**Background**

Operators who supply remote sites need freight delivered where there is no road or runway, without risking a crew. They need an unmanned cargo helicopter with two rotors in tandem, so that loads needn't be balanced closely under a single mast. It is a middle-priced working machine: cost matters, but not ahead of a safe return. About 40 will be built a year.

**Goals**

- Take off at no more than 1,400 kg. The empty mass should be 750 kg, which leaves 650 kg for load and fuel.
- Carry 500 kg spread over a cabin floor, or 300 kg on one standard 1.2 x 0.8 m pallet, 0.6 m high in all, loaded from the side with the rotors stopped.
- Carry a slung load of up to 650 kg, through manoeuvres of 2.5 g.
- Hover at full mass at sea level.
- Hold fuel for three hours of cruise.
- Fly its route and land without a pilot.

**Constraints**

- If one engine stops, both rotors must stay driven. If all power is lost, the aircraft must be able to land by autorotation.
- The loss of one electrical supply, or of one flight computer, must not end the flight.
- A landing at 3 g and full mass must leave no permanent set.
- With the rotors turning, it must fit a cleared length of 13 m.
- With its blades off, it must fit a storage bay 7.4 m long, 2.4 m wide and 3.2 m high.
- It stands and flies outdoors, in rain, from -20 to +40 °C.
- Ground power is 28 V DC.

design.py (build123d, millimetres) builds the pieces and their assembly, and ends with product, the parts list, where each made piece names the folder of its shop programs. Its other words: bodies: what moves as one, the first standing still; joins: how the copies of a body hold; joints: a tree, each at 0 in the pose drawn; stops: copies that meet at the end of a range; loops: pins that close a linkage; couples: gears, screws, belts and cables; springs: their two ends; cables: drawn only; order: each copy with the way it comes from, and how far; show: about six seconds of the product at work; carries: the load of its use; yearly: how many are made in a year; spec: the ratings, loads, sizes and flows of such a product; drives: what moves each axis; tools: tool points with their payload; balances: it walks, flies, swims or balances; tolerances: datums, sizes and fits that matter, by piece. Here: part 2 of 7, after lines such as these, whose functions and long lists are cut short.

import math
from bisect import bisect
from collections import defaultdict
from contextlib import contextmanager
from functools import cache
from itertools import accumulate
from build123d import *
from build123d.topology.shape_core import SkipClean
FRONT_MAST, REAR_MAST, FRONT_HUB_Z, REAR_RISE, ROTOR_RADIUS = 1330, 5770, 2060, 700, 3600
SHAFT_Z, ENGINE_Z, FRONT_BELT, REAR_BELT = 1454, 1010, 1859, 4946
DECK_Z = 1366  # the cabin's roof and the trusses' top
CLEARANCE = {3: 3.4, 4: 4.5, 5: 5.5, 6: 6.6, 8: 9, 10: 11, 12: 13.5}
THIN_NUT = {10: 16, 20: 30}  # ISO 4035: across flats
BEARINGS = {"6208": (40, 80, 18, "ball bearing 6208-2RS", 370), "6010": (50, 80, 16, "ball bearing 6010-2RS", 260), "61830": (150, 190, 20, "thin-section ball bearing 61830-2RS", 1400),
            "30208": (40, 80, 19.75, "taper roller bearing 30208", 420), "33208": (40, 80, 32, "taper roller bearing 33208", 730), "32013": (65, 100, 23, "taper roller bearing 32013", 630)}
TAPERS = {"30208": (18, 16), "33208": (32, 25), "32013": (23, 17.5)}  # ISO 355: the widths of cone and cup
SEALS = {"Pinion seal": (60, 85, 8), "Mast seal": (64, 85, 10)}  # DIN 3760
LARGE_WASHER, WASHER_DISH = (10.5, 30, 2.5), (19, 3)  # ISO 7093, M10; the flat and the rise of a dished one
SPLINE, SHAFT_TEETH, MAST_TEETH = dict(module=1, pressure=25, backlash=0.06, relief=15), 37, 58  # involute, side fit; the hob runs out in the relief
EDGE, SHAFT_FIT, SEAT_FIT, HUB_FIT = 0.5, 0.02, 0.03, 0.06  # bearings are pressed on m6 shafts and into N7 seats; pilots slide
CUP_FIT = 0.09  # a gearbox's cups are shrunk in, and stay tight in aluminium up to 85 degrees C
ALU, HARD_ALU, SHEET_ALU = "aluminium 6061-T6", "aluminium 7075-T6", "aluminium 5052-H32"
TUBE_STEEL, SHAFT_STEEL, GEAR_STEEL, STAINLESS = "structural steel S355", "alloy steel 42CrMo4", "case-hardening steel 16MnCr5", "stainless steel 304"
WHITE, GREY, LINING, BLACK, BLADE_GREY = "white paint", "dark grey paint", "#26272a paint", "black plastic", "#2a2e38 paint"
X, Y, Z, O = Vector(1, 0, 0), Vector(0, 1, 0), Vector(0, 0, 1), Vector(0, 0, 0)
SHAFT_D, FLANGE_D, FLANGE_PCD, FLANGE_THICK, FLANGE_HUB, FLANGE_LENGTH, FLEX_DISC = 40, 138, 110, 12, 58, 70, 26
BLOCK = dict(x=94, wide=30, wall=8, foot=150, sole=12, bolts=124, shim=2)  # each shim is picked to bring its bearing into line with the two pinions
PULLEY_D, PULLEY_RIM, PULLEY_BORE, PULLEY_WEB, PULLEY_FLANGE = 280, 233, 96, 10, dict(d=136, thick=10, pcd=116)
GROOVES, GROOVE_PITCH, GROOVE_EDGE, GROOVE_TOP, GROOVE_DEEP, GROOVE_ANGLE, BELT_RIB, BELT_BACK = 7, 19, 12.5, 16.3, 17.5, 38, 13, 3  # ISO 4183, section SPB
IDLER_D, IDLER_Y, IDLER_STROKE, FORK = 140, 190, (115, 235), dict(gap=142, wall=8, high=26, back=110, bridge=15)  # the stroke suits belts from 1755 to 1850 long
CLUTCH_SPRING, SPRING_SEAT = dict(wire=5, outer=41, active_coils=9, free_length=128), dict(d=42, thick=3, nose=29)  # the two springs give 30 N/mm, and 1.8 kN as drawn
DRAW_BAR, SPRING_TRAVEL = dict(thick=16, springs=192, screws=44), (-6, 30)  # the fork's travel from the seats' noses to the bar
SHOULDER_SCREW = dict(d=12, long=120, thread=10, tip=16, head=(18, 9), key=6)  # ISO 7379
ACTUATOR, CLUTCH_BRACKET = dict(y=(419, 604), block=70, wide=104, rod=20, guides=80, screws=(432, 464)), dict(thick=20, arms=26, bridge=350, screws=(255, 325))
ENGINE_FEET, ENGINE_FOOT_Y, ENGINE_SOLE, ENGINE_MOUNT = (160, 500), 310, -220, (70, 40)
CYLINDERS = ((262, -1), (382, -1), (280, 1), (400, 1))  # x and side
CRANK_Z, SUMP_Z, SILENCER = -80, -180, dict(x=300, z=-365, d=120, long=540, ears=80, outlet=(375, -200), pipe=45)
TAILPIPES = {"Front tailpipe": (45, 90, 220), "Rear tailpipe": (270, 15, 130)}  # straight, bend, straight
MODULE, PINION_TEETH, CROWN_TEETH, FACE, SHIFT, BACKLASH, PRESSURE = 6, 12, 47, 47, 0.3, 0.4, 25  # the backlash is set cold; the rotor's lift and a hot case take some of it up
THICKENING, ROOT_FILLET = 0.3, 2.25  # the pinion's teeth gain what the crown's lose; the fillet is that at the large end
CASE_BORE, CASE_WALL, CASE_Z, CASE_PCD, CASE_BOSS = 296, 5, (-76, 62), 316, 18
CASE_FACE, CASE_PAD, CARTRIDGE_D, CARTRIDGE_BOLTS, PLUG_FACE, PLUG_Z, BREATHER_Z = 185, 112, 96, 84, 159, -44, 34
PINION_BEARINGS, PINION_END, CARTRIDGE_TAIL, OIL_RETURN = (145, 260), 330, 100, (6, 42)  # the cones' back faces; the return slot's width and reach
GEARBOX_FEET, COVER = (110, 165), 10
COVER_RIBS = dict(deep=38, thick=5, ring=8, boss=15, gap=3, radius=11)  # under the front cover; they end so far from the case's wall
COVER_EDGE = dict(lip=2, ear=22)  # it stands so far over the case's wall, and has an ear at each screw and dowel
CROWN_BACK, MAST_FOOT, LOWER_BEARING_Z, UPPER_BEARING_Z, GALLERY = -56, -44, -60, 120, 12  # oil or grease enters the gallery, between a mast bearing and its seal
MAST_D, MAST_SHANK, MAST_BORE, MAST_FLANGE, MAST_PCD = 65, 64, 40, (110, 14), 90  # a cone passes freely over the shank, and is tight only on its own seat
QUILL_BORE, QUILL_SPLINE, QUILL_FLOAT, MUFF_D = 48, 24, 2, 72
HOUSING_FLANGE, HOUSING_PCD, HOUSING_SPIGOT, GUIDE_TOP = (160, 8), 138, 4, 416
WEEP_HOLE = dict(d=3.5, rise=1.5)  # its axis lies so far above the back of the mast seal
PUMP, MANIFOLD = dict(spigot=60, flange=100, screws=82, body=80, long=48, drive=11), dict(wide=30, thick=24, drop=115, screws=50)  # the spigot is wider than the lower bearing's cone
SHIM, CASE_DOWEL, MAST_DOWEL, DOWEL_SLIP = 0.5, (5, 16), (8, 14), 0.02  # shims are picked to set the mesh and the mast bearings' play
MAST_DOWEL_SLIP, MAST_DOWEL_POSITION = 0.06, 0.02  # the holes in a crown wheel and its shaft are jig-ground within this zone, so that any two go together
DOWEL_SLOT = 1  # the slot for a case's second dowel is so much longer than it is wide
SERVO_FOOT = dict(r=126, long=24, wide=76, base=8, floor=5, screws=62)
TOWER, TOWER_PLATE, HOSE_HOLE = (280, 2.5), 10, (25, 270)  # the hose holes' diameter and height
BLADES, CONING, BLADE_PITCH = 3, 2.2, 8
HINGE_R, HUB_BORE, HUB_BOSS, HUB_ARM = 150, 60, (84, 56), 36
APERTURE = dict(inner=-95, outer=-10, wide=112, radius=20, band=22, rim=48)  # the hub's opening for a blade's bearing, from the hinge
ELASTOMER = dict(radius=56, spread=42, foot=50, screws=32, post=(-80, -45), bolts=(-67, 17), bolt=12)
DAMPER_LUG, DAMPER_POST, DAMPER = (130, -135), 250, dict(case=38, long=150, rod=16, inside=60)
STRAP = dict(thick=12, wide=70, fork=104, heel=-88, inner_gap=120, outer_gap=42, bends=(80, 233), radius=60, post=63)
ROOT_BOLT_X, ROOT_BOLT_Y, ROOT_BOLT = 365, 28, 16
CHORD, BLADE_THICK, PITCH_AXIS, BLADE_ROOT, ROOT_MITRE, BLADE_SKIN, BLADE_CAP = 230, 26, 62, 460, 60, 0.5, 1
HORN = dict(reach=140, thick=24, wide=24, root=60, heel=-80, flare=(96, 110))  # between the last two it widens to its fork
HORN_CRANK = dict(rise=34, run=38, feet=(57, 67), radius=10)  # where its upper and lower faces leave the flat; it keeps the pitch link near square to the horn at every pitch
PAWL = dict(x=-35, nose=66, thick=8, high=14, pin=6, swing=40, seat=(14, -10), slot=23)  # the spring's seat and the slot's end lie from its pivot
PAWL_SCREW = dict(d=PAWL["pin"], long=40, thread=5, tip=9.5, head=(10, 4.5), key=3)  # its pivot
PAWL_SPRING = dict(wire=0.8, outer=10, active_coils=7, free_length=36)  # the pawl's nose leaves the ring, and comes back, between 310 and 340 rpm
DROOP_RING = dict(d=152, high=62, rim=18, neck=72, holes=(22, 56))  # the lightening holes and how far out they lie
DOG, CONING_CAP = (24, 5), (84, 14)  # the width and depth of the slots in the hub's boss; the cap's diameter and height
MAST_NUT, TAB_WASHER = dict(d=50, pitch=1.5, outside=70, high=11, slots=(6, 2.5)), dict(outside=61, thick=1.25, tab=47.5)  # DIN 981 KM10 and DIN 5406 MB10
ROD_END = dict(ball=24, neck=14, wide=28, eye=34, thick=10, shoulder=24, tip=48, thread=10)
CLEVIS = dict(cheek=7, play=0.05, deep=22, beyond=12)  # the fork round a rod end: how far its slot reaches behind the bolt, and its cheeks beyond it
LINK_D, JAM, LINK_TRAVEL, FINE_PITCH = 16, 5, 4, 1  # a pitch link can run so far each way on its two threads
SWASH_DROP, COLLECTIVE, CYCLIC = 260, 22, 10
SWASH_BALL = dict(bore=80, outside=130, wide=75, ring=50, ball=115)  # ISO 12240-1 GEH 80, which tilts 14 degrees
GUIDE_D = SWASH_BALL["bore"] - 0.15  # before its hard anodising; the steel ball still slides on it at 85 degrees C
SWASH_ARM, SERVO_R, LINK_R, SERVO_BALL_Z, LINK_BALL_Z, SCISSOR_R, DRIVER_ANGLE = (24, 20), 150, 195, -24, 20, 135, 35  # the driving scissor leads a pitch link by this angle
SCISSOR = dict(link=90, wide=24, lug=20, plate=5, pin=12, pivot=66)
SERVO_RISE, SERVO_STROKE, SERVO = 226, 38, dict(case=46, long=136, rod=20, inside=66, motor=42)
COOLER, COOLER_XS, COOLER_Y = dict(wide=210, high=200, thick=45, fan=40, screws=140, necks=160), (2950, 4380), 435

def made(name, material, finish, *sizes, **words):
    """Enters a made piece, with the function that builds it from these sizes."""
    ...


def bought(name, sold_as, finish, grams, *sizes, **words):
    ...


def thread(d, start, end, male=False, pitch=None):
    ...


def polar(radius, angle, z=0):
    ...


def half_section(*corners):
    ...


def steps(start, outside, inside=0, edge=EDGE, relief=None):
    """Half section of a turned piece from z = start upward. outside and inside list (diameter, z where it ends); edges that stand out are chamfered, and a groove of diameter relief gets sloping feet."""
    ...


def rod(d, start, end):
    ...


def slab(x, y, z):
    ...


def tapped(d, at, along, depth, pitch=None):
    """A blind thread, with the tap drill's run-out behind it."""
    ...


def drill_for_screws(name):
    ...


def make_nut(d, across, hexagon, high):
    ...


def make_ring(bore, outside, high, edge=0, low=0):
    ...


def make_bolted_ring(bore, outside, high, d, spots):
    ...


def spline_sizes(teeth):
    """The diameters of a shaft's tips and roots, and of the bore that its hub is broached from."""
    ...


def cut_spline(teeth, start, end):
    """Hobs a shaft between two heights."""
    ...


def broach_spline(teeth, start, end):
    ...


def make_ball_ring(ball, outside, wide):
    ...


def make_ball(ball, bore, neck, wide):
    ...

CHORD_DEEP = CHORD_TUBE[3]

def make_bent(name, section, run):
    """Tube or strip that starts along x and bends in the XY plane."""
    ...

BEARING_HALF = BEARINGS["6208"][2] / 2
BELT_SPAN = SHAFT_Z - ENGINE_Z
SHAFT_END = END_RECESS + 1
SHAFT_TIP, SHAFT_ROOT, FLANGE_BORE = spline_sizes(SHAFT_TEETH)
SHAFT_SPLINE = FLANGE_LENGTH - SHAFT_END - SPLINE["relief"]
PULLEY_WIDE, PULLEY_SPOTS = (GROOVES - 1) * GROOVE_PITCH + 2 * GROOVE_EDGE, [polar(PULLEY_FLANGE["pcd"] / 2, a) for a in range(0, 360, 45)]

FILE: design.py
@made("Bearing block", ALU, "aluminium")
def make_bearing_block():
    seat, low, half = BEARINGS["6208"][1], DECK_Z + BLOCK["shim"] - SHAFT_Z, BLOCK["wide"] / 2
    with BuildPart() as block:
        with BuildSketch() as face:
            Polygon((-BLOCK["foot"] / 2, low), (BLOCK["foot"] / 2, low), (BLOCK["foot"] / 2, low + BLOCK["sole"]), (seat / 2 + 2, low + BLOCK["sole"]), (seat / 2 + 2, 0),
                    (-seat / 2 - 2, 0), (-seat / 2 - 2, low + BLOCK["sole"]), (-BLOCK["foot"] / 2, low + BLOCK["sole"]), align=None)
            Circle(seat / 2 + BLOCK["wall"])
            fillet(face.vertices().filter_by(lambda v: abs(abs(v.X) - seat / 2 - 2) < 0.01), 9)
        extrude(amount=half, both=True)
        Hole(seat / 2 - 5)
        add([rod(seat - SEAT_FIT, -Z * BEARING_HALF, Z * half), *(rod(CLEARANCE[8], (x, low, 0), (x, low + BLOCK["sole"], 0)) for x in (-BLOCK["bolts"] / 2, BLOCK["bolts"] / 2))], mode=Mode.SUBTRACT)
    return block.part


@made("Block shim", SHEET_ALU, "aluminium")
def make_block_shim():
    with BuildPart() as shim:
        with BuildSketch():
            RectangleRounded(BLOCK["wide"], BLOCK["foot"], 3)
            with GridLocations(0, BLOCK["bolts"], 1, 2):
                Circle(CLEARANCE[8] / 2, mode=Mode.SUBTRACT)
        extrude(amount=BLOCK["shim"])
    return shim.part


def vees(deep):
    """The zigzag of grooves or ribs across the pulley, as (depth, place across)."""
    narrower = deep * math.tan(math.radians(GROOVE_ANGLE / 2))
    corners = ((0, -GROOVE_TOP / 2), (deep, narrower - GROOVE_TOP / 2), (deep, GROOVE_TOP / 2 - narrower), (0, GROOVE_TOP / 2))
    return [(down, (k - (GROOVES - 1) / 2) * GROOVE_PITCH + across) for k in range(GROOVES) for down, across in corners]


@made("Pulley", ALU, "aluminium")
def make_pulley():
    r, half, web = PULLEY_D / 2, PULLEY_WIDE / 2, PULLEY_WEB / 2
    with BuildPart() as pulley:
        revolve(half_section((PULLEY_BORE / 2, -web), (PULLEY_RIM / 2, -web), (PULLEY_RIM / 2, -half), (r, -half), *((r - down, z) for down, z in vees(GROOVE_DEEP)), (r, half),
                             (PULLEY_RIM / 2, half), (PULLEY_RIM / 2, web), (PULLEY_BORE / 2, web)), Axis.Z)
        with PolarLocations(PULLEY_RIM / 2 - 24, 16):
            Hole(12.5)
        with Locations(PULLEY_SPOTS):
            Hole(CLEARANCE[8] / 2)
    return pulley.part


@bought("Belt", f"banded V-belt {GROOVES}/XPB 1800", "black rubber", 2400, material="rubber CR")
def make_belt():
    """It lies about the origin, between the pulleys: y is up, and x toward the idler."""
    r, roll = PULLEY_D / 2, IDLER_D / 2 + 0.4  # it rides a little high in the idler's grooves
    top, idler = Y * BELT_SPAN / 2, X * IDLER_Y
    normal = polar(1, math.degrees(math.atan2(-top.Y, IDLER_Y) + math.acos((r - roll) / (idler - top).length)))
    leave, meet, below = top + normal * r, idler + normal * roll, lambda p: Vector(p.X, -p.Y)
    with BuildPart() as belt:
        with BuildLine() as run:
            Line(-top - X * r, top - X * r)
            ThreePointArc(top - X * r, top + Y * r, leave)
            Line(leave, meet)
            ThreePointArc(meet, idler + X * roll, below(meet))
            Line(below(meet), below(leave))
            ThreePointArc(below(leave), -top - Y * r, -top - X * r)
        edge = GROOVES * GROOVE_PITCH / 2
        corners = [(-BELT_BACK, -edge), (0, -edge), *vees(BELT_RIB), (0, edge), (-BELT_BACK, edge)]
        sweep(Face(Wire.make_polygon([(down - r, -top.Y, z) for down, z in corners])), run.wire())
    return belt.part


IDLER_NAME = f"idler pulley {IDLER_D}, aluminium, {GROOVES} grooves SPB, with sealed bearings and axle"
ACTUATOR_NAME = "guided linear actuator 28 V 3 A, worm and self-locking lead screw, load switch set to 1.8 kN, 120 mm, 2 kN"
bought("Idler axle", IDLER_NAME, "steel", 300, 8, 20, FORK["gap"], threads=[thread(8, O, Z * FORK["gap"])])(make_ring)
FORK_BACK = IDLER_Y + FORK["back"] + FORK["bridge"]
BAR_BACK = FORK_BACK + SPRING_TRAVEL[1] + DRAW_BAR["thick"]
SPRING_FITTED = FORK_BACK + SHOULDER_SCREW["long"] - BAR_BACK - 2 * SPRING_SEAT["thick"]
SPRING_XS, YOKE_XS = ([way * DRAW_BAR[pair] / 2 for way in (-1, 1)] for pair in ("springs", "screws"))
BRACKET_TOP = DECK_Z - CHORD_DEEP - (SHAFT_Z + ENGINE_Z) / 2
ACTUATOR_TOP = BRACKET_TOP - CLUTCH_BRACKET["thick"]
ACTUATOR_SPOTS = [(way * (ACTUATOR["wide"] / 2 + 9), y) for way in (-1, 1) for y in ACTUATOR["screws"]]


@bought("Idler roller", IDLER_NAME, "aluminium", 2000)
def make_idler_roller():
    r, half = IDLER_D / 2, PULLEY_WIDE / 2
    with BuildPart() as roller:
        revolve(half_section((10.05, -half), (r, -half), *((r - down, z) for down, z in vees(GROOVE_DEEP)), (r, half), (10.05, half)), Axis.Z)
    return roller.part


@made("Idler fork", ALU, "aluminium")
def make_idler_fork():
    """Its ears are tapped for the shoulder screws, and its bridge is drilled to clear the heads on the draw bar."""
    inner, outer, back, end, ear = FORK["gap"] / 2, FORK["gap"] / 2 + FORK["wall"], FORK["back"], FORK["back"] + FORK["bridge"], SPRING_XS[1] + FORK["high"] / 2
    half = [(inner, back), (inner, -15), (outer, -15), (outer, back), (ear, back), (ear, end)]
    with BuildPart() as fork:
        with BuildSketch() as plan:
            Polygon(*half, *((-x, y) for x, y in half[::-1]), align=None)
            fillet(plan.vertices().filter_by(lambda v: v.Y > 0 and abs(v.X) < ear - 1), 9)
        extrude(amount=FORK["high"] / 2, both=True)
        add([rod(CLEARANCE[8], -X * outer, X * outer), *(rod(d, (x, back - 9, 0), (x, end, 0)) for d, xs in ((SHOULDER_SCREW["thread"], SPRING_XS), (15, YOKE_XS)) for x in xs)], mode=Mode.SUBTRACT)
    return fork.part


@made("Draw bar", HARD_ALU, "aluminium")
def make_draw_bar():
    """It is screwed to the actuator's yoke, and the shoulder screws slide in its ends."""
    with BuildPart() as bar:
        with BuildSketch() as plan:
            Rectangle(DRAW_BAR["springs"], FORK["high"])
            with Locations([(x, 0) for x in SPRING_XS]):
                Circle(SPRING_SEAT["d"] / 2)
            fillet(plan.vertices().filter_by(lambda v: abs(abs(v.Y) - FORK["high"] / 2) < 0.01), 9)
        extrude(amount=DRAW_BAR["thick"])
        for d, xs in ((SHOULDER_SCREW["d"] + 0.2, SPRING_XS), (CLEARANCE[8], YOKE_XS)):
            with Locations([(x, 0) for x in xs]):
                Hole(d / 2)
    return bar.part


@made("Spring seat", "acetal (POM)", BLACK)
def make_spring_seat():
    """Its nose guides the spring, and meets the other seat's before the coils close."""
    seat = SPRING_SEAT
    with BuildPart() as part:
        revolve(steps(0, [(seat["d"], seat["thick"]), (seat["nose"], seat["thick"] + (SPRING_FITTED + SPRING_TRAVEL[0]) / 2)], SHOULDER_SCREW["d"] + 0.2), Axis.Z)
    return part.part


made("Clutch spring", "spring steel", "steel", CLUTCH_SPRING["outer"] - 2 * CLUTCH_SPRING["wire"], CLUTCH_SPRING["outer"], SPRING_FITTED)(make_ring)


def make_shoulder_screw(s, play):
    with BuildPart() as screw:
        revolve(steps(-s["long"] - s["tip"], [(s["thread"], -s["long"]), (s["d"] - play, 0), s["head"]], 0, 0), Axis.Z)
        with BuildSketch(Plane.XY.offset(s["head"][1])):
            RegularPolygon(s["key"] / 2, 6, major_radius=False)
        extrude(amount=1 - s["key"], mode=Mode.SUBTRACT)
    return screw.part


for name, sizes, play, grams in (("Shoulder screw", SHOULDER_SCREW, 0, 130), ("Pawl screw", PAWL_SCREW, SHAFT_FIT, 13)):
    bought(name, "shoulder screw {d}x{long} with M{thread} thread, to ISO 7379".format(**sizes), "steel", grams, sizes, play, material=SHAFT_STEEL,
           threads=[thread(sizes["thread"], -Z * sizes["long"], -Z * (sizes["long"] + sizes["tip"]), male=True)])(make_shoulder_screw)


@made("Clutch bracket", ALU, "aluminium")
def make_clutch_bracket():
    """It hangs under both pulley beams, and the belt runs between its arms."""
    arms, bridge, screws, end = CLUTCH_BRACKET["arms"], CLUTCH_BRACKET["bridge"], CLUTCH_BRACKET["screws"], ACTUATOR["screws"][1] + 12
    inner, outer, pad = BLOCK["x"] - arms / 2, BLOCK["x"] + arms / 2, ACTUATOR_SPOTS[-1][0] + 12
    half = [(inner, bridge), (inner, screws[0] - 12), (outer, screws[0] - 12), (outer, bridge + 15), (pad, end), (pad - 26, end), (pad - 26, bridge + 30)]
    with BuildPart() as bracket:
        with BuildSketch() as plan:
            Polygon(*half, *((-x, y) for x, y in half[::-1]), align=None)
            fillet(plan.vertices(), 9)
        extrude(amount=CLUTCH_BRACKET["thick"])
        with Locations(ACTUATOR_SPOTS + [(way * BLOCK["x"], y) for way in (-1, 1) for y in screws]):
            Hole(4)
    return bracket.part


def actuator_rods(start, end, play=0):
    return [rod(d + play, (x, start, 0), (x, end, 0)) for d, x in ((12, -ACTUATOR["guides"] / 2), (ACTUATOR["rod"], 0), (12, ACTUATOR["guides"] / 2))]


@bought("Clutch actuator", ACTUATOR_NAME, "dark grey paint", 2000)
def make_clutch_actuator():
    (near, far), half = ACTUATOR["y"], ACTUATOR["wide"] / 2
    with BuildPart() as case:
        add([slab((-half, half), (near, near + ACTUATOR["block"]), (-16, ACTUATOR_TOP)), slab((-half - 18, half + 18), (near, near + ACTUATOR["block"]), (ACTUATOR_TOP - 8, ACTUATOR_TOP)),
             rod(44, Y * near, Y * (far + 10)), rod(50, (0, near + 40, -42), (0, near + 150, -42))])
        add(actuator_rods(near, far, 0.1), mode=Mode.SUBTRACT)
        with Locations(ACTUATOR_SPOTS):
            Hole(CLEARANCE[8] / 2)
    return case.part


@bought("Clutch rod", ACTUATOR_NAME, "chrome", 700)
def make_clutch_rod():
    """The screw's tube and two guide rods, with the yoke that joins them."""
    with BuildPart() as part:
        add([slab((-ACTUATOR["wide"] / 2, ACTUATOR["wide"] / 2), (0, 12), (-13, 13)), *actuator_rods(1, 195)])
        drill_for_screws("Clutch rod")
    return part.part


ENGINE_NAME = "aero engine: turbocharged flat-four piston motor 117 kW, with reduction gear, air box, intercooler, oil tank and cooler, water pump, fuel filter, control unit with two diode-fed supply inputs, and 28 V 100 A starter-generator"


@bought("Engine", ENGINE_NAME, "aluminium", 84000)
def make_engine():
    """Its output turns about x, and the pulley's middle is the origin."""
    with BuildPart() as engine:
        with BuildSketch(Plane.YZ.offset(100)):
            with Locations((0, CRANK_Z / 2)):
                SlotCenterToCenter(-CRANK_Z, 150, rotation=90)
        extrude(amount=45)
        with BuildSketch(Plane.YZ.offset(140)):
            with Locations((0, CRANK_Z)):
                RectangleRounded(200, 2 * (CRANK_Z - SUMP_Z), 35)
        extrude(amount=385)
        add([rod(90, X * 62, X * 100), rod(180, (525, 0, CRANK_Z), (600, 0, CRANK_Z)), rod(110, (220, 0, 105), (560, 0, 105)), rod(70, (440, -70, 20), (590, -70, 20))])
        for x, side in CYLINDERS:
            add([rod(108, (x, side * 90, CRANK_Z), (x, side * 205, CRANK_Z)), rod(36, (x, side * 235, CRANK_Z), (x, side * 235, 105)), rod(37, (x, 0, 105), (x, side * 262, 105))])
            with BuildSketch(Plane.XZ.offset(-side * 200)):
                with Locations((x, CRANK_Z)):
                    RectangleRounded(114, 140, 20)
            extrude(amount=-side * 89)
        # The oil cooler and oil tank, the air box with its pipe to the turbocharger, the intercooler with its charge pipe, and the water pump's filling pipe
        add([slab((215, 445), (-150, -100), (-20, 70)), rod(100, (545, 140, -150), (545, 140, 40)), rod(100, (550, -60, -140), (550, -200, -140)), rod(50, (550, -75, -140), (380, -75, -160)),
             slab((215, 445), (100, 150), (-20, 70)), rod(45, (430, 125, 50), (430, 0, 105)), rod(45, (225, 125, 0), (225, 60, -175)), rod(30, (430, -125, 60), (430, -125, 150))])
        for x in ENGINE_FEET:
            add([slab((x - 20, x + 20), (-ENGINE_FOOT_Y - 25, ENGINE_FOOT_Y + 25), (ENGINE_SOLE, ENGINE_SOLE + 20)), slab((x - 15, x + 15), (-85, 85), (ENGINE_SOLE, CRANK_Z))])
        add(rod(SHAFT_D + 0.1, X * 62, X * 130), mode=Mode.SUBTRACT)
        drill_for_screws("Engine")
    return engine.part


@bought("Engine shaft", ENGINE_NAME, "steel", 2000, threads=[thread(8, spot + Z * PULLEY_WEB / 2, spot + Z * (PULLEY_WEB / 2 + PULLEY_FLANGE["thick"])) for spot in PULLEY_SPOTS])
def make_engine_shaft():
    """Its flange has a pilot for the pulley."""
    with BuildPart() as shaft:
        revolve(steps(-PULLEY_WEB / 2, [(PULLEY_BORE - HUB_FIT, PULLEY_WEB / 2), (PULLEY_FLANGE["d"], PULLEY_WEB / 2 + PULLEY_FLANGE["thick"]), (SHAFT_D + 12, 61), (SHAFT_D, 129)]), Axis.Z)
        with Locations(PULLEY_SPOTS):
            Hole(4)
    return shaft.part


@bought("Engine mount", "captive engine mount 70x40, 10 kN each way, M10 both ends", "#202020 paint", 420)
def make_engine_mount():
    with BuildPart() as mount:
        add(rod(ENGINE_MOUNT[0], O, Z * ENGINE_MOUNT[1]))
        drill_for_screws("Engine mount")
    return mount.part


@bought("Silencer", "turbocharger and silencer for the engine, with its four headers", "#4a4540 paint", 6000, material=STAINLESS)
def make_silencer():
    s = SILENCER
    x, z, (outlet, y) = s["x"], s["z"], s["outlet"]
    with BuildPart() as silencer:
        add([rod(s["d"], (x, -s["long"] / 2, z), (x, s["long"] / 2, z)), rod(56, (x, 0, z), (x, 0, SUMP_Z - 8)), rod(100, (x, -45, z + 115), (x, 45, z + 115)),
             slab((x - s["ears"] - 15, x + s["ears"] + 15), (-35, 35), (SUMP_Z - 8, SUMP_Z)), rod(s["pipe"], (x, y, z), (outlet, y, z))])
        add([rod(34, (along, side * 245, z), (along, side * 245, CRANK_Z - 70)) for along, side in CYLINDERS] + [rod(34, (x, side * 245, z), (along, side * 245, z)) for along, side in CYLINDERS[1::2]])
        add(rod(s["pipe"] - 3, (x, y, z), (outlet, y, z)), mode=Mode.SUBTRACT)
        drill_for_screws("Silencer")
    return silencer.part


def tailpipe_run(name):
    first, angle, last = TAILPIPES[name]
    return [first, (-angle, 80), last]


for name in TAILPIPES:
    made(name, STAINLESS, "stainless steel", name, ("tube", SILENCER["pipe"], 1.5), tailpipe_run(name))(make_bent)


# ================================================================ Rotor gearboxes
CROWN_R, PINION_R = MODULE * CROWN_TEETH / 2, MODULE * PINION_TEETH / 2
CONE, PINION_CONE = math.hypot(CROWN_R, PINION_R), math.atan2(PINION_R, CROWN_R)
ADDENDA, DEDENDA = ((1 + SHIFT) * MODULE, (1 - SHIFT) * MODULE), ((1.2 - SHIFT) * MODULE, (1.2 + SHIFT) * MODULE)
TOOTH = MODULE * (math.pi / 2 + 2 * SHIFT * math.tan(math.radians(PRESSURE))) + THICKENING
HUB_Z, BALL_HALF = FRONT_HUB_Z - SHAFT_Z, ROD_END["wide"] / 2
COVER_TOP, SOLE = CASE_Z[1] + COVER, DECK_Z - SHAFT_Z
CASE_ANGLES, MAST_ANGLES, HOUSING_ANGLES = [22.5 + 45 * k for k in range(8)], range(0, 360, 45), range(30, 360, 60)
CARTRIDGE_SPOTS = [(a * CARTRIDGE_BOLTS / 2, b * CARTRIDGE_BOLTS / 2) for a in (-1, 1) for b in (-1, 1)]

OIL_PLUG_SPOT, SUCTION_SPOT, JET_SPOT = polar(105, 90), polar(105, -90), X * (CROWN_R - FACE / 2)
PUMP_SPOTS = [(a * PUMP["screws"] / 2, b * PUMP["screws"] / 2) for a in (-1, 1) for b in (-1, 1)]
PINION_BEARING, MAST_BEARING = BEARINGS["30208"][2], BEARINGS["32013"][2]
SEAL_Z, SEAT_TOP = UPPER_BEARING_Z + MAST_BEARING + GALLERY, UPPER_BEARING_Z + MAST_BEARING + 1
HOUSING_TOP, HOUSING_D = SEAL_Z + SEALS["Mast seal"][2] + 5, BEARINGS["32013"][1] + 12
CROWN_FOOT, LOWER_CUP_Z = LOWER_BEARING_Z - TAPERS["30208"][0], LOWER_BEARING_Z - PINION_BEARING
CASE_DOWEL_SPOTS, MAST_DOWEL_SPOTS = [Y * way * (CASE_BORE / 2 + PLUG_FACE) / 2 for way in (-1, 1)], [polar(MAST_PCD / 2, a + 22.5) for a in MAST_ANGLES[::2]]
HOUSING_SPOTS = [polar(HOUSING_PCD / 2, a) for a in HOUSING_ANGLES]


def on_back_cone(cone, rise, across):
    """A point at the large end of a bevel gear about z, whose apex is the origin: rise over the pitch cone, and across."""
    return Vector(CONE * math.sin(cone) + rise * math.cos(cone), across, -CONE * math.cos(cone) + rise * math.sin(cone))


def tooth_gap(gear, count=8):
    """The pitch cone's angle, and one side of a gap as (rise, across), by Tredgold's virtual spur gear: points of the root's fillet, and of the involute that follows it. 0 is the pinion, 1 the crown."""
    cone = (PINION_CONE, math.pi / 2 - PINION_CONE)[gear]
    pitch_r, gap = CONE * math.tan(cone), (math.pi * MODULE - TOOTH, TOOTH + BACKLASH)[gear]
    base = pitch_r * math.cos(math.radians(PRESSURE))
    unwound = lambda rise: math.sqrt((pitch_r + rise) ** 2 - base ** 2)
    involute = lambda string: string / base - math.atan(string / base)

    def point(string, into_gap=0):
        return polar(math.hypot(base, string), math.degrees(gap / 2 / pitch_r + involute(string) - involute(unwound(0)) - into_gap / base)) - X * pitch_r

    first, last = unwound(ROOT_FILLET - DEDENDA[gear]) - ROOT_FILLET, unwound(ADDENDA[gear] + 1)
    centre, flank = point(first + ROOT_FILLET, ROOT_FILLET), [point(first + (last - first) * k / count) for k in range(count + 1)]
    turn = (flank[0] - centre).get_angle(-X)
    return cone, *([(p.X, p.Y) for p in points] for points in ([centre + polar(ROOT_FILLET, 180 - turn * k / count) for k in range(count + 1)], flank))


def gap_cutters(gear, teeth, first):
    """The gaps between the teeth: every flank runs toward the apex."""
    cone, root, flank = tooth_gap(gear)

    def outline(share):
        edges, ends = [], []
        for way in (1, -1):
            arc, curve, (top,) = ([on_back_cone(cone, rise, way * across) * share for rise, across in points] for points in (root, flank, [(flank[-1][0] + 3, flank[-1][1])]))
            edges += [Edge.make_three_point_arc(arc[0], arc[len(arc) // 2], curve[0]), Edge.make_spline(curve), Edge.make_line(curve[-1], top)]
            ends.append((arc[0], top))
        return Wire([*edges, *(Edge.make_line(*pair) for pair in zip(*ends))])

    cutter = Solid.make_loft([outline(share) for share in (0.62, 1.06)], ruled=True)
    return [Rot(0, 0, first + k * 360 / teeth) * cutter for k in range(teeth)]


def tip_cone(gear, r=None, z=None):
    tip = on_back_cone(tooth_gap(gear)[0], ADDENDA[gear], 0)
    return (r, tip.Z * r / tip.X) if r else (tip.X * z / tip.Z, z)


def drill_mast_dowels(play, way):
    """The holes are blind in both flanges, so that no dowel can drop into the gears."""
    add([rod(MAST_DOWEL[0] + play, spot + Z * MAST_FOOT, spot + Z * MAST_FOOT + way * (MAST_DOWEL[1] / 2 + 1)) for spot in MAST_DOWEL_SPOTS], mode=Mode.SUBTRACT)


@made("Crown wheel", GEAR_STEEL, "steel")
def make_crown_wheel(teeth=True):
    """It is case-hardened down past the roots, lapped with its pinion, and stays with it as a pair."""
    seat, web, inner = BEARINGS["30208"][0] + SHAFT_FIT, MAST_FOOT + 2, CROWN_R - FACE + 1
    with BuildPart() as wheel:
        revolve(half_section((0, CROWN_FOOT), (seat / 2 - 1, CROWN_FOOT), (seat / 2, CROWN_FOOT + 1), (seat / 2, LOWER_BEARING_Z), (seat / 2 + 6, LOWER_BEARING_Z),
                             (seat / 2 + 6, CROWN_BACK), (CROWN_R - 1, CROWN_BACK), (CROWN_R, CROWN_BACK + 1), tip_cone(1, CROWN_R), tip_cone(1, inner), (inner, web),
                             (MAST_FLANGE[0] / 2 + 0.2, web), (MAST_FLANGE[0] / 2 + 0.2, MAST_FOOT), (0, MAST_FOOT)), Axis.Z)
        with Locations([polar(MAST_PCD / 2, a) for a in MAST_ANGLES]):
            Hole(5)
        drill_mast_dowels(0, -Z)
        with Locations([polar(79, a + 22.5) for a in MAST_ANGLES]):
            Hole(12.5)
        if teeth:
            add(gap_cutters(1, CROWN_TEETH, 0), mode=Mode.SUBTRACT)
            with BuildSketch(Plane.XY.offset(CROWN_FOOT)):  # the oil pump's drive
                RegularPolygon(PUMP["drive"] / 2, 6, major_radius=False)
            extrude(amount=MAST_FOOT - CROWN_FOOT, mode=Mode.SUBTRACT)
    return wheel.part


@made("Pinion", GEAR_STEEL, "steel")
def make_pinion(teeth=True, stock=0):
    """The apex is the origin, and the shaft points along -z."""
    end, (shoulder, seat) = SHAFT_END - PINION_END, (-x for x in PINION_BEARINGS)
    with BuildPart() as pinion:
        revolve(steps(end, [(SHAFT_TIP, end + SHAFT_SPLINE), (SHAFT_ROOT, seat), (SHAFT_D + SHAFT_FIT + stock, shoulder), (SHAFT_D + 12, 1 - CROWN_R)], relief=SHAFT_ROOT), Axis.Z)
        revolve(half_section((0, -CROWN_R), tip_cone(0, z=-CROWN_R), tip_cone(0, z=FACE - CROWN_R), (0, FACE - CROWN_R)), Axis.Z)
        add(tapped(12, Z * end, Z, 24), mode=Mode.SUBTRACT)
        if teeth:
            add(gap_cutters(0, PINION_TEETH, 180 / PINION_TEETH), mode=Mode.SUBTRACT)
            cut_spline(SHAFT_TEETH, end, end + SHAFT_SPLINE + 2)
    return pinion.part


def case_plan():
    with BuildSketch() as plan:
        Circle(CASE_BORE / 2 + CASE_WALL)
        with Locations([polar(CASE_PCD / 2, a) for a in CASE_ANGLES]):
            Circle(CASE_BOSS / 2)
        Rectangle(CASE_FACE, CASE_PAD, align=(Align.MIN, Align.CENTER))
        Rectangle(20, 2 * PLUG_FACE)
        fillet(plan.vertices().filter_by(lambda v: abs(math.hypot(v.X, v.Y) - CASE_BORE / 2 - CASE_WALL) < 0.01), 5)
        fillet(plan.vertices().filter_by(lambda v: abs(abs(v.Y) - CASE_PAD / 2) < 0.01 and 0 < v.X < CASE_FACE - 1), 4)
        Circle(CASE_BORE / 2, mode=Mode.SUBTRACT)
    return plan.sketch


@made("Gearbox case", "aluminium A356", "aluminium")
def make_gearbox_case():
    low, high = CASE_Z
    with BuildPart() as case:
        extrude(Plane.XY.offset(low) * case_plan(), high - low)
        add([rod(CARTRIDGE_D, O, X * CASE_FACE), rod(12, (0, -PLUG_FACE, PLUG_Z), (0, PLUG_FACE, PLUG_Z)), rod(12, Z * BREATHER_Z, (0, -PLUG_FACE, BREATHER_Z))], mode=Mode.SUBTRACT)
        add([tapped(8, polar(CASE_PCD / 2, a, z), way, 17) for a in CASE_ANGLES for z, way in ((low, Z), (high, -Z))], mode=Mode.SUBTRACT)
        add([tapped(8, (CASE_FACE, y, z), -X, 17) for y, z in CARTRIDGE_SPOTS], mode=Mode.SUBTRACT)
        add([rod(CASE_DOWEL[0], spot + Z * z, spot + Z * z + way * (CASE_DOWEL[1] / 2 + 2)) for spot in CASE_DOWEL_SPOTS for z, way in ((low, Z), (high, -Z))], mode=Mode.SUBTRACT)
    return case.part


def cut_dowel_seats(start, end):
    """One of the case's dowels sets a plate in a reamed hole. The other only clocks it, in a slot that points toward the first."""
    (hole, slot), wide = CASE_DOWEL_SPOTS, CASE_DOWEL[0] + DOWEL_SLIP
    with BuildSketch(Plane.XY.offset(start)) as seats:
        with Locations(hole):
            Circle(wide / 2)
        with Locations(slot):
            SlotCenterToCenter(DOWEL_SLOT, wide, rotation=90)
    return extrude(seats.sketch, end - start, mode=Mode.SUBTRACT)


@made("Gearbox base", HARD_ALU, "aluminium")
def make_gearbox_base():
    """Until the oil pump closes it, the middle bore lets an anvil up to the lower bearing's cone, so that the rollers bear nothing as the crown wheel is pressed in."""
    seat = BEARINGS["30208"][1]
    with BuildPart() as base:
        with BuildSketch(Plane.XY.offset(SOLE)) as plan:
            Circle(CASE_PCD / 2 + 10)
            with GridLocations(2 * GEARBOX_FEET[0], 0, 2, 1):
                SlotCenterToCenter(2 * GEARBOX_FEET[1], 36, rotation=90)
            fillet(plan.vertices().filter_by(lambda v: abs(math.hypot(v.X, v.Y) - CASE_PCD / 2 - 10) < 0.01), 11)
        extrude(amount=CASE_Z[0] - SOLE)
        add(rod(seat + 16, Z * SOLE, Z * (LOWER_CUP_Z + TAPERS["30208"][1])))
        add([rod(seat - CUP_FIT, Z * LOWER_CUP_Z, O), rod(seat - 12, Z * (LOWER_CUP_Z - 1), O), rod(PUMP["spigot"], Z * SOLE, O)], mode=Mode.SUBTRACT)
        with Locations([polar(CASE_PCD / 2, a) for a in CASE_ANGLES]):
            Hole(CLEARANCE[8] / 2)
        with GridLocations(2 * GEARBOX_FEET[0], 2 * GEARBOX_FEET[1], 2, 2):
            Hole(CLEARANCE[10] / 2)
        with Locations(OIL_PLUG_SPOT, SUCTION_SPOT):
            Hole(6)
        with Locations(PUMP_SPOTS):
            Hole(3)
        cut_dowel_seats(SOLE, CASE_Z[0])
    return base.part


def foot_screws():
    return [(Rot(0, 0, a + 60) * Pos(SERVO_FOOT["r"], way * SERVO_FOOT["screws"] / 2)).position for a in ARM_ANGLES for way in (-1, 1)]


def ribbed_cover():
    """The front rotor hangs on this cover, and lifts the crown wheel toward its pinion as far as it gives. A ring, and a rib under each of the housing's screws, keep it flat."""
    ribs, edge, ring = COVER_RIBS, CASE_BORE / 2 + CASE_WALL + COVER_EDGE["lip"], HOUSING_D / 2 + COVER_RIBS["ring"]
    with BuildPart() as cover:
        with BuildSketch() as plan:
            Circle(edge)
            with Locations([polar(CASE_PCD / 2, a) for a in CASE_ANGLES] + CASE_DOWEL_SPOTS):
                Circle(COVER_EDGE["ear"] / 2)
            fillet(plan.vertices().filter_by(lambda v: abs(math.hypot(v.X, v.Y) - edge) < 0.01), ribs["radius"])
        extrude(amount=COVER)
        with BuildSketch() as web:
            Circle(ring)
            with Locations(HOUSING_SPOTS):
                Circle(ribs["boss"] / 2)
            with PolarLocations(0, len(HOUSING_ANGLES), HOUSING_ANGLES[0]):
                Rectangle(CASE_BORE / 2 - ribs["gap"], ribs["thick"], align=(Align.MIN, Align.CENTER))
            fillet(web.vertices().filter_by(lambda v: math.hypot(v.X, v.Y) < HOUSING_FLANGE[0] / 2), ribs["radius"])
        extrude(amount=-ribs["deep"])
        Hole((HOUSING_D + 0.1) / 2)
        add([tapped(8, spot + Z * COVER, -Z, 14) for spot in HOUSING_SPOTS], mode=Mode.SUBTRACT)
    return cover.part


@made("Tower cover", HARD_ALU, "aluminium", False, True)
@made("Case lid", HARD_ALU, "aluminium", True, False)
@made("Gearbox cover", HARD_ALU, "aluminium", True, True)
def make_gearbox_cover(on_case, servos):
    """The front gearbox's cover closes the case and carries the servos; at the rear, the lid does the one and the tower's cover the other."""
    holes, ribbed = [(CLEARANCE[8], [polar(CASE_PCD / 2, a) for a in CASE_ANGLES])] + [(6, foot_screws())] * servos, on_case and servos
    holes.append((8, [JET_SPOT] + HOUSING_SPOTS * (not ribbed)) if on_case else (CLEARANCE[8], HOUSING_SPOTS))
    with BuildPart() as cover:
        add(ribbed_cover() if ribbed else make_ring(HOUSING_D + 0.1, CASE_PCD + 24, COVER))
        for d, spots in holes:
            with Locations(spots):
                Hole(d / 2)
        if on_case:
            cut_dowel_seats(0, COVER)
    return cover.part


@made("Short housing", HARD_ALU, "aluminium", False)
@made("Mast housing", HARD_ALU, "aluminium", True)
def make_mast_housing(neck):
    """It holds a taper roller bearing and a seal, with a port between them. A greased neck guides the swashplate; rain that runs down it leaves by two weep holes."""
    seat, (_, seal, lip), top = BEARINGS["32013"][1], SEALS["Mast seal"], GUIDE_TOP if neck else HOUSING_TOP
    with BuildPart() as housing:
        revolve(steps(COVER_TOP - HOUSING_SPIGOT, [(HOUSING_D, COVER_TOP + SHIM), (HOUSING_FLANGE[0], COVER_TOP + HOUSING_FLANGE[1]), (HOUSING_D, HOUSING_TOP), *[(GUIDE_D, top)] * neck],
                      [(seat + 3, UPPER_BEARING_Z), (seat - CUP_FIT, SEAL_Z - GALLERY), (seal + 3, SEAL_Z), (seal, SEAL_Z + lip), (MAST_D + 5, top)]), Axis.Z)
        add(rod(8, Z * (SEAL_Z - GALLERY / 2), (HOUSING_D, 0, SEAL_Z - GALLERY / 2)), mode=Mode.SUBTRACT)
        if neck:
            weep_z = SEAL_Z + lip + WEEP_HOLE["rise"]
            add(rod(WEEP_HOLE["d"], (0, -HOUSING_D, weep_z), (0, HOUSING_D, weep_z)), mode=Mode.SUBTRACT)
        with Locations(HOUSING_SPOTS):
            Hole(CLEARANCE[8] / 2)
    return housing.part


made("Housing shim", STAINLESS, "stainless steel", HOUSING_D + 0.5, HOUSING_FLANGE[0], SHIM, 8, HOUSING_SPOTS)(make_bolted_ring)
made("Cartridge shim", STAINLESS, "stainless steel", CARTRIDGE_D + 0.5, CARTRIDGE_BOLTS + 54, SHIM, 8, CARTRIDGE_SPOTS)(make_bolted_ring)
made("Pinion spacer", SHAFT_STEEL, "steel", SHAFT_D + 0.1, SHAFT_D + 10, PINION_BEARINGS[1] - PINION_BEARINGS[0] - TAPERS["33208"][0] - TAPERS["30208"][0], EDGE)(make_ring)  # its length sets the preload


PINION_SEAL_X, CARTRIDGE_JET_X = PINION_BEARINGS[1] + 4, CASE_FACE + 32


@made("Cartridge", HARD_ALU, "aluminium")
def make_cartridge(slot=True):
    """The pinion's two taper roller bearings sit back to back in it, the wide one next to the teeth. A jet between them oils both, and a slot along the bottom leads the oil from before the seal back to the case."""
    seat, (first, second), (_, seal, lip) = BEARINGS["30208"][1], PINION_BEARINGS, SEALS["Pinion seal"]
    end = PINION_SEAL_X + lip
    with BuildPart() as cartridge:
        revolve(steps(first, [(CARTRIDGE_D - 0.04, CASE_FACE + SHIM), (CARTRIDGE_BOLTS + 54, CASE_FACE + 10), (CARTRIDGE_TAIL, PINION_SEAL_X), (seal + 8, end)],
                      [(seat - CUP_FIT, first + BEARINGS["33208"][2]), (seat - 10, second - PINION_BEARING), (seat - CUP_FIT, PINION_SEAL_X), (seal, end)]), Axis.Z)
        add(rod(8, Z * CARTRIDGE_JET_X, (-CARTRIDGE_TAIL, 0, CARTRIDGE_JET_X)), mode=Mode.SUBTRACT)
        if slot:
            add(slab((0, OIL_RETURN[1]), (-OIL_RETURN[0] / 2, OIL_RETURN[0] / 2), (first, end)), mode=Mode.SUBTRACT)
        with Locations(CARTRIDGE_SPOTS):
            Hole(CLEARANCE[8] / 2)
    return cartridge.part


MAST_TIP, MAST_ROOT, SPLINED_BORE = spline_sizes(MAST_TEETH)
HUB_SPLINE, NUT_Z = (HUB_Z - HUB_BOSS[1] / 2, HUB_Z + HUB_BOSS[1] / 2 - 1), HUB_BOSS[1] / 2 + CONING_CAP[1] + TAB_WASHER["thick"]
MAST_TOP = HUB_Z + math.ceil(NUT_Z + MAST_NUT["high"] + 3)
MAST_THREAD = (MAST_TOP - MAST_NUT["high"] - 9, MAST_TOP)
TAB_SLOT = (MAST_NUT["slots"][0], TAB_WASHER["tab"] - MAST_NUT["d"] / 2, MAST_THREAD[0])  # its width, its floor's radius, and the middle of its round end
# The rear mast has its two bearings at the tower's top, one each side of the cover. A quill with a splined muff at each end brings it the torque, and nothing else
MIRROR_Z, SPLINE_END = 2 * COVER_TOP - COVER, QUILL_SPLINE + SPLINE["relief"]
STUB_TOP = HOUSING_TOP + 5 + SPLINE_END
QUILL_LENGTH = REAR_RISE + MIRROR_Z - 2 * STUB_TOP - 2 * QUILL_FLOAT


def drill_mast_flange():
    add([rod(CLEARANCE[10], polar(MAST_PCD / 2, a, MAST_FOOT), polar(MAST_PCD / 2, a, MAST_FOOT + MAST_FLANGE[1])) for a in MAST_ANGLES], mode=Mode.SUBTRACT)
    drill_mast_dowels(MAST_DOWEL_SLIP, Z)


@made("Rear mast", SHAFT_STEEL, "steel", False, threads=[thread(MAST_NUT["d"], *(Z * z for z in MAST_THREAD), male=True, pitch=MAST_NUT["pitch"])])
@made("Mast", SHAFT_STEEL, "steel", True, threads=[thread(MAST_NUT["d"], *(Z * z for z in MAST_THREAD), male=True, pitch=MAST_NUT["pitch"])])
def make_mast(flanged, splined=True):
    foot, seat, (wide, floor, slot) = MAST_FOOT if flanged else MIRROR_Z - STUB_TOP, MAST_D + SHAFT_FIT, TAB_SLOT
    lower = [(MAST_FLANGE[0], foot + MAST_FLANGE[1])] if flanged else [(MAST_TIP, foot + QUILL_SPLINE), (MAST_ROOT, foot + SPLINE_END), (MAST_SHANK, MIRROR_Z - SEAT_TOP), (seat, MIRROR_Z - UPPER_BEARING_Z)]
    with BuildPart() as mast:
        revolve(steps(foot, [*lower, (MAST_D + 7, UPPER_BEARING_Z), (seat, SEAT_TOP), (MAST_SHANK, HUB_SPLINE[0] - DROOP_RING["high"]), (HUB_BORE, HUB_SPLINE[0] - SPLINE["relief"]), (MAST_ROOT, HUB_SPLINE[0]),
                             (MAST_TIP, HUB_SPLINE[1]), (MAST_NUT["d"], MAST_TOP)], MAST_BORE, relief=MAST_ROOT), Axis.Z)
        if flanged:
            drill_mast_flange()
        if splined:
            for span in [(HUB_SPLINE[0] - 2, HUB_SPLINE[1])] + [(foot, foot + QUILL_SPLINE + 2)] * (not flanged):
                cut_spline(MAST_TEETH, *span)
            with BuildSketch(Plane.YZ.offset(floor)):
                with Locations((0, MAST_TOP)):
                    SlotCenterToCenter(2 * (MAST_TOP - slot), wide, rotation=90)
            extrude(amount=wide / 2, mode=Mode.SUBTRACT)
    return mast.part


@made("Stub shaft", SHAFT_STEEL, "steel")
def make_stub(splined=True):
    """It carries the rear crown wheel in the case's own two bearings."""
    with BuildPart() as stub:
        revolve(steps(MAST_FOOT, [(MAST_FLANGE[0], MAST_FOOT + MAST_FLANGE[1]), (MAST_D + 7, UPPER_BEARING_Z), (MAST_D + SHAFT_FIT, SEAT_TOP), (MAST_SHANK, STUB_TOP - SPLINE_END), (MAST_ROOT, STUB_TOP - QUILL_SPLINE),
                                  (MAST_TIP, STUB_TOP)], QUILL_BORE, relief=MAST_ROOT), Axis.Z)
        drill_mast_flange()
        if splined:
            cut_spline(MAST_TEETH, STUB_TOP - QUILL_SPLINE - 2, STUB_TOP)
    return stub.part


@made("Quill", SHAFT_STEEL, "steel")
def make_quill(splined=True):
    long = QUILL_LENGTH
    with BuildPart() as quill:
        revolve(steps(0, [(MAST_TIP, QUILL_SPLINE), (MAST_ROOT, SPLINE_END), (MAST_D, SPLINE_END + 6), (MAST_ROOT + 0.5, long - SPLINE_END - 6), (MAST_D, long - SPLINE_END),
                          (MAST_ROOT, long - QUILL_SPLINE), (MAST_TIP, long)], QUILL_BORE, relief=MAST_ROOT), Axis.Z)
        for span in ((0, QUILL_SPLINE + 2), (long - QUILL_SPLINE - 2, long)) * splined:
            cut_spline(MAST_TEETH, *span)
    return quill.part


@made("Muff", SHAFT_STEEL, "steel")
def make_muff(splined=True):
    """It is packed with grease, and lies between two shoulders. An O-ring on the upper muff takes up the quill's float."""
    long, lead = 2 * SPLINE_END + 1, (MAST_TIP + 0.6, 2)
    with BuildPart() as muff:
        revolve(steps(0, [(MUFF_D, long)], [lead, (SPLINED_BORE, long - lead[1]), (lead[0], long)]), Axis.Z)
        if splined:
            broach_spline(MAST_TEETH, 0, long)
    return muff.part


@bought("Mast plug", f"ribbed tube plug {MAST_BORE}", BLACK, 12, material="LDPE")
def make_mast_plug():
    with BuildPart() as plug:
        revolve(steps(-14, [(MAST_BORE + 0.06, 0), (MAST_BORE + 4, 3)], [(MAST_BORE - 4, 0), (0, 3)], 0), Axis.Z)
    return plug.part


made("Tower plate", ALU, "aluminium", TOWER[0] - 16, CASE_PCD + 24, TOWER_PLATE, 8, [polar(CASE_PCD / 2, a) for a in CASE_ANGLES])(make_bolted_ring)
TOWER_HIGH, HOSE_ANGLES = REAR_RISE - COVER - 2 * TOWER_PLATE, (168, 192)


@made("Tower", ALU, "aluminium")
def make_tower():
    """Rolled and welded sheet, with two holes for oil hoses."""
    with BuildPart() as tower:
        add(make_ring(TOWER[0] - 2 * TOWER[1], TOWER[0], TOWER_HIGH))
        add([rod(HOSE_HOLE[0], Z * HOSE_HOLE[1], polar(TOWER[0], a, HOSE_HOLE[1])) for a in HOSE_ANGLES], mode=Mode.SUBTRACT)
    return tower.part


PUMP_NAME = "reversing gerotor oil pump, 6 l/min at 540 rpm, with relief valve, filter, and pressure and temperature sensors"


@bought("Oil pump", PUMP_NAME, "aluminium", 1200)
def make_oil_pump():
    """Its flange lies under the gearbox's base, and the filter hangs below."""
    half, low = PUMP["flange"] / 2, -PUMP["long"]
    with BuildPart() as pump:
        with BuildSketch():
            RectangleRounded(2 * half, 2 * half, 9)
            with Locations(PUMP_SPOTS):
                Circle(CLEARANCE[6] / 2, mode=Mode.SUBTRACT)
        extrude(amount=-8)
        add([rod(PUMP["spigot"] - HUB_FIT, O, Z * 5), rod(PUMP["body"], O, Z * low), rod(66, O, Z * (low - 60)), rod(16, (0, -half, -30), (0, half, -30)), rod(14, (0, 0, -30), (half, 0, -30))])
        add(rod(14.1, -Z * 20, Z * 5), mode=Mode.SUBTRACT)
    return pump.part


@bought("Oil pump shaft", PUMP_NAME, "steel", 50)
def make_oil_pump_shaft():
    with BuildPart() as shaft:
        with BuildSketch():
            RegularPolygon(PUMP["drive"] / 2 - 0.05, 6, major_radius=False)
        extrude(amount=30)
        add(rod(14, -Z * 20, Z * (CROWN_FOOT - SOLE - 0.2)))
    return shaft.part


@bought("Oil cooler", "oil cooler 210x200, 50 W/K, with thermostat, check valve and fan 28 V 3 A", "#3a3c40 paint", 1600)
def make_oil_cooler():
    """It stands on z = 0, with its necks on top and its fan toward -y."""
    half, high, face = COOLER["wide"] / 2, COOLER["high"], COOLER["thick"] / 2
    with BuildPart() as cooler:
        add([slab((-half, half), (-face, face), (0, high)), rod(high - 20, Z * high / 2, (0, -face - COOLER["fan"], high / 2)), *(rod(14, neck - Z * 16, neck) for neck in cooler_necks())])
        add([slab((x - 2, x + 2), (face - 4, face), (22, high - 22)) for x in range(-91, 92, 14)], mode=Mode.SUBTRACT)
        drill_for_screws("Oil cooler")
    return cooler.part


def cooler_necks():
    return [Vector(way * COOLER["necks"] / 2, 0, COOLER["high"] + 15) for way in (-1, 1)]


@bought("Oil manifold", "oil manifold with one inlet and three metered outlets", "aluminium", 190)
def make_oil_manifold():
    """Its ear lies on z = 0 with y up, and its block hangs below."""
    half, ear, top = MANIFOLD["wide"] / 2, MANIFOLD["screws"] / 2 + 10, -CHORD_DEEP / 2 - 5
    with BuildPart() as manifold:
        add([slab((-ear, ear), (top, 12), (0, 3)), slab((-half, half), (-MANIFOLD["drop"], top), (0, MANIFOLD["thick"]))])
        add([rod(14, (0, neck.Y, neck.Z), neck) for neck in manifold_necks()])
        drill_for_screws("Oil manifold")
    return manifold.part


def manifold_necks():
    """The inlet, and the three outlets on the other side."""
    return [Vector(way * (MANIFOLD["wide"] / 2 + 15), -CHORD_DEEP / 2 - down, MANIFOLD["thick"] / 2) for way, down in ((-1, 70), (1, 20), (1, 45), (1, 70))]


SERVO_PIN_Z = HUB_Z - SWASH_DROP + SERVO_BALL_Z - SERVO_RISE - COVER_TOP


@made("Servo foot", HARD_ALU, "aluminium")
def make_servo_foot():
    """A fork for the servo's lower rod end. z points away from the mast, and y up."""
    foot, inner, outer, top = SERVO_FOOT, BALL_HALF + CLEVIS["play"], BALL_HALF + CLEVIS["cheek"], SERVO_PIN_Z + CLEVIS["beyond"]
    half = [(foot["wide"] / 2, 0), (foot["wide"] / 2, foot["base"]), (outer, foot["base"]), (outer, top), (inner, top), (inner, foot["floor"])]
    with BuildPart() as part:
        with BuildSketch() as face:
            Polygon(*half, *((-x, y) for x, y in half[::-1]), align=None)
            fillet(face.vertices().filter_by(lambda v: v.Y < top - 1 and abs(v.X) < outer + 1), 4.5)
        extrude(amount=foot["long"] / 2, both=True)
        add(rod(ROD_END["thread"], (-outer, SERVO_PIN_Z, 0), (outer, SERVO_PIN_Z, 0)), mode=Mode.SUBTRACT)
        add([rod(CLEARANCE[6], (x, 0, 0), (x, foot["base"], 0)) for x in (-foot["screws"] / 2, foot["screws"] / 2)], mode=Mode.SUBTRACT)
    return part.part


def make_plug(d, shank, body):
    """A fitting with a hexagon and a round body."""
    with BuildPart() as plug:
        with BuildSketch():
            RegularPolygon(0.8 * d, 6, major_radius=False)
        extrude(amount=d / 2)
        add([rod(d, O, -Z * shank), rod(4 * d / 3, O, Z * body)])
    return plug.part


for name, sold_as, d, shank, body in (("Speed pickup", "magnetic speed pickup", 12, 16, 30), ("Sight glass", "oil sight glass", 12, 10, 8), ("Breather", "filler plug with baffled breather", 12, 10, 24),
                                      ("Drain plug", "magnetic drain plug with chip window", 12, 12, 18), ("Suction union", "hose union with oil strainer", 12, 12, 18),
                                      ("Oil jet", "oil jet with two nozzles and hose tail", 8, 17, 18), ("Grease nipple", "grease nipple", 8, 8, 14), ("Grease vent", "grease relief plug", 8, 8, 8)):
    bought(name, f"{sold_as} M{d}", "brass", round(0.0067 * d * d * (shank + 1.5 * body)), d, shank, body, threads=[thread(d, O, -Z * shank, male=True)])(make_plug)


# ================================================================ Rotor head
GRIP = Pos(HINGE_R, 0, 0) * Rot(0, -CONING, 0) * Rot(BLADE_PITCH, 0, 0)
STRAP_FACE = STRAP["inner_gap"] / 2 + STRAP["thick"]
HORN_Z = -STRAP_FACE - HORN["thick"] / 2
HORN_BALL = Vector(0, HORN["reach"], HORN_Z + HORN_CRANK["rise"])
LINK_TOP = (GRIP * Pos(HORN_BALL)).position
LINK_ANGLE = math.degrees(math.atan2(LINK_TOP.Y, LINK_TOP.X))
GRIP_BOLTS = [(ELASTOMER["bolts"][0], way * ELASTOMER["bolts"][1]) for way in (-1, 1)]
RIM_SCREWS = [Vector(APERTURE["outer"] + APERTURE["rim"], way * ELASTOMER["screws"] / 2) for way in (-1, 1)]
DAMPER_FOOT = Vector(*DAMPER_LUG, -HUB_ARM / 2 - LARGE_WASHER[2] - BALL_HALF)
DAMPER_SPAN = ((GRIP * Pos(DAMPER_POST, 0, 0)).position - DAMPER_FOOT).length
ARM_ANGLES = [k * 360 / BLADES for k in range(BLADES)]
STRAP_SLOPE = math.atan2((STRAP["inner_gap"] - STRAP["outer_gap"]) / 2, STRAP["bends"][1] - STRAP["bends"][0])
CLEVIS_WIDE = 2 * (BALL_HALF + CLEVIS["cheek"])

bought("Large washer", "large washer {}x{}x{}".format(*LARGE_WASHER), "zinc steel", 12, *LARGE_WASHER)(make_ring)  # it is wider than the ball, and would keep an eye that came off it
bought("Fine thin nut", f"ISO4035 M10x{FINE_PITCH}", None, 0, 10, THIN_NUT[10], JAM, JAM)(make_nut)
SWASH_NAME = "spherical plain bearing GEH 80, {bore}x{outside}x{wide}, PTFE lined".format(**SWASH_BALL)
bought("Swash bearing ring", SWASH_NAME, "steel", 1700, SWASH_BALL["ball"], SWASH_BALL["outside"], SWASH_BALL["ring"])(make_ball_ring)
bought("Swash bearing ball", SWASH_NAME, "steel", 1900, SWASH_BALL["ball"], SWASH_BALL["bore"], 0, SWASH_BALL["wide"])(make_ball)
made("Pawl spring", "spring steel", "steel", PAWL_SPRING["outer"] - 2 * PAWL_SPRING["wire"], PAWL_SPRING["outer"], HORN["thick"] / 2 - PAWL["seat"][1])(make_ring)
made("Post spacer", HARD_ALU, "aluminium", ROD_END["thread"] + 0.2, ROD_END["neck"] + 2, STRAP["outer_gap"] / 2 - BALL_HALF, EDGE)(make_ring)

made("Root spacer", HARD_ALU, "aluminium", ROOT_BOLT + 0.2, 36, BLADE_THICK, EDGE)(make_ring)
made("Scissor sleeve", "phosphor bronze", "bronze", 8.2, SCISSOR["pin"] - 0.05, SCISSOR["lug"] + 0.2, 0.3)(make_ring)


def make_rod_end():
    with BuildPart() as eye:
        add(make_ball_ring(ROD_END["ball"], ROD_END["eye"], ROD_END["thick"]))
        add(rod(ROD_END["neck"], X * (ROD_END["eye"] / 2 - 2.5), X * ROD_END["shoulder"]))
        add(rod(ROD_END["thread"], X * ROD_END["shoulder"], X * ROD_END["tip"]))
    return eye.part


for name, size, pitch in (("Rod end", "M10", None), ("Fine rod end", f"M10x{FINE_PITCH}", FINE_PITCH)):
    sold_as = f"rod end {size} with high-misalignment spacers, PTFE lined"  # ball and spacers are drawn as one
    bought(name, sold_as, "steel", 55, threads=[thread(ROD_END["thread"], X * ROD_END["shoulder"], X * ROD_END["tip"], True, pitch)])(make_rod_end)
    bought(f"{name} ball", sold_as, "steel", 35, ROD_END["ball"], ROD_END["thread"] + 0.04, ROD_END["neck"], ROD_END["wide"])(make_ball)


@bought("Safety washer", "dished safety washer for rod ends {}x{}x{}".format(*LARGE_WASHER), "zinc steel", 12)
def make_safety_washer():
    """It would keep an eye that came off its ball, and is dished so that the eye can swing through 30 degrees."""
    (bore, d, thick), (flat, rise) = LARGE_WASHER, WASHER_DISH
    with BuildPart() as washer:
        revolve(half_section((bore / 2, 0), (flat / 2, 0), (d / 2, rise), (d / 2, rise + thick), (flat / 2, thick), (bore / 2, thick)), Axis.Z)
    return washer.part


def clevis_slot():
    """A fork's slot from above: it opens toward x, and the bolt crosses it at the origin."""
    with BuildSketch() as slot:
        with Locations((CLEVIS["beyond"], 0)):
            RectangleRounded(2 * (CLEVIS["deep"] + CLEVIS["beyond"]), 2 * (BALL_HALF + CLEVIS["play"]), 9)
    return slot.sketch


def clevis_bolt():
    return rod(ROD_END["thread"], -Y * CLEVIS_WIDE / 2, Y * CLEVIS_WIDE / 2)


@bought("Mast nut", "lock nut KM10", "steel", 140, threads=[thread(MAST_NUT["d"], O, Z * MAST_NUT["high"], pitch=MAST_NUT["pitch"])])
def make_mast_nut():
    wide, deep = MAST_NUT["slots"]
    with BuildPart() as nut:
        add(make_ring(MAST_NUT["d"], MAST_NUT["outside"], MAST_NUT["high"]))
        with PolarLocations(MAST_NUT["outside"] / 2, 4):
            Box(2 * deep, wide, 2 * MAST_NUT["high"], mode=Mode.SUBTRACT)
    return nut.part


@bought("Tab washer", "tab washer MB10", "steel", 10)
def make_tab_washer():
    """Its inner tab lies in the mast's slot. Of the outer ones only that is drawn which is bent up into the nut"""
    thick, (wide, deep) = TAB_WASHER["thick"], MAST_NUT["slots"]
    tab, slot = (0.15 - wide / 2, wide / 2 - 0.15), deep - MAST_NUT["outside"] / 2 - 0.1
    with BuildPart() as washer:
        add(make_ring(MAST_NUT["d"] + 0.2, TAB_WASHER["outside"], thick))
        add([slab((TAB_SLOT[1] + 0.1, MAST_NUT["d"] / 2 + 1), tab, (0, thick)), slab((slot - thick, -MAST_NUT["d"] / 2 - 1), tab, (0, thick)), slab((slot - thick, slot), tab, (0, 5))])
    return washer.part


# Thin rubber layers between steel shells bear the blade's pull, and shear as it flaps, lags and feathers: nothing slides. The stack is drawn as one dome, on which the post turns
ELASTOMER_NAME = "spherical elastomeric rotor bearing, 100 kN, 22 degrees of flap and lag and 20 of pitch"


@bought("Blade bearing", ELASTOMER_NAME, "#202020 paint", 750)
def make_blade_bearing():
    """The half that straddles the hub's rim. The hinge is the origin."""
    radius, foot, face, lip = ELASTOMER["radius"], ELASTOMER["foot"] / 2, APERTURE["outer"], HUB_ARM / 2 + 5
    edge = polar(radius, 180 - ELASTOMER["spread"])
    with BuildPart() as bearing:
        with BuildSketch() as dome:
            with BuildLine():
                Polyline((-radius, 0), (face - 1, 0), (face - 1, lip), (face - 12, lip), edge)
                RadiusArc(edge, (-radius, 0), -radius)
            make_face()
        revolve(dome.sketch, Axis.X)
        add(slab((face - 18, face + 8), (-foot, foot), (-lip, lip)))
        add(slab((face, face + 8), (-foot, foot), (-HUB_ARM / 2 - 0.05, HUB_ARM / 2 + 0.05)), mode=Mode.SUBTRACT)
        drill_for_screws("Blade bearing")
    return bearing.part


@bought("Blade bearing post", ELASTOMER_NAME, "aluminium", 750)
def make_bearing_post():
    """The half that stands between the straps."""
    back, front = ELASTOMER["post"]
    with BuildPart() as post:
        with BuildSketch() as plan:
            with Locations(((back + front) / 2, 0)):
                Rectangle(front - back, STRAP["wide"])
            fillet(plan.vertices().group_by(Axis.X)[0], 8)
        extrude(amount=STRAP["inner_gap"] / 2, both=True)
        Sphere(ELASTOMER["radius"] + 0.03, mode=Mode.SUBTRACT)
        with Locations(GRIP_BOLTS):
            Hole(ELASTOMER["bolt"] / 2)
    return post.part
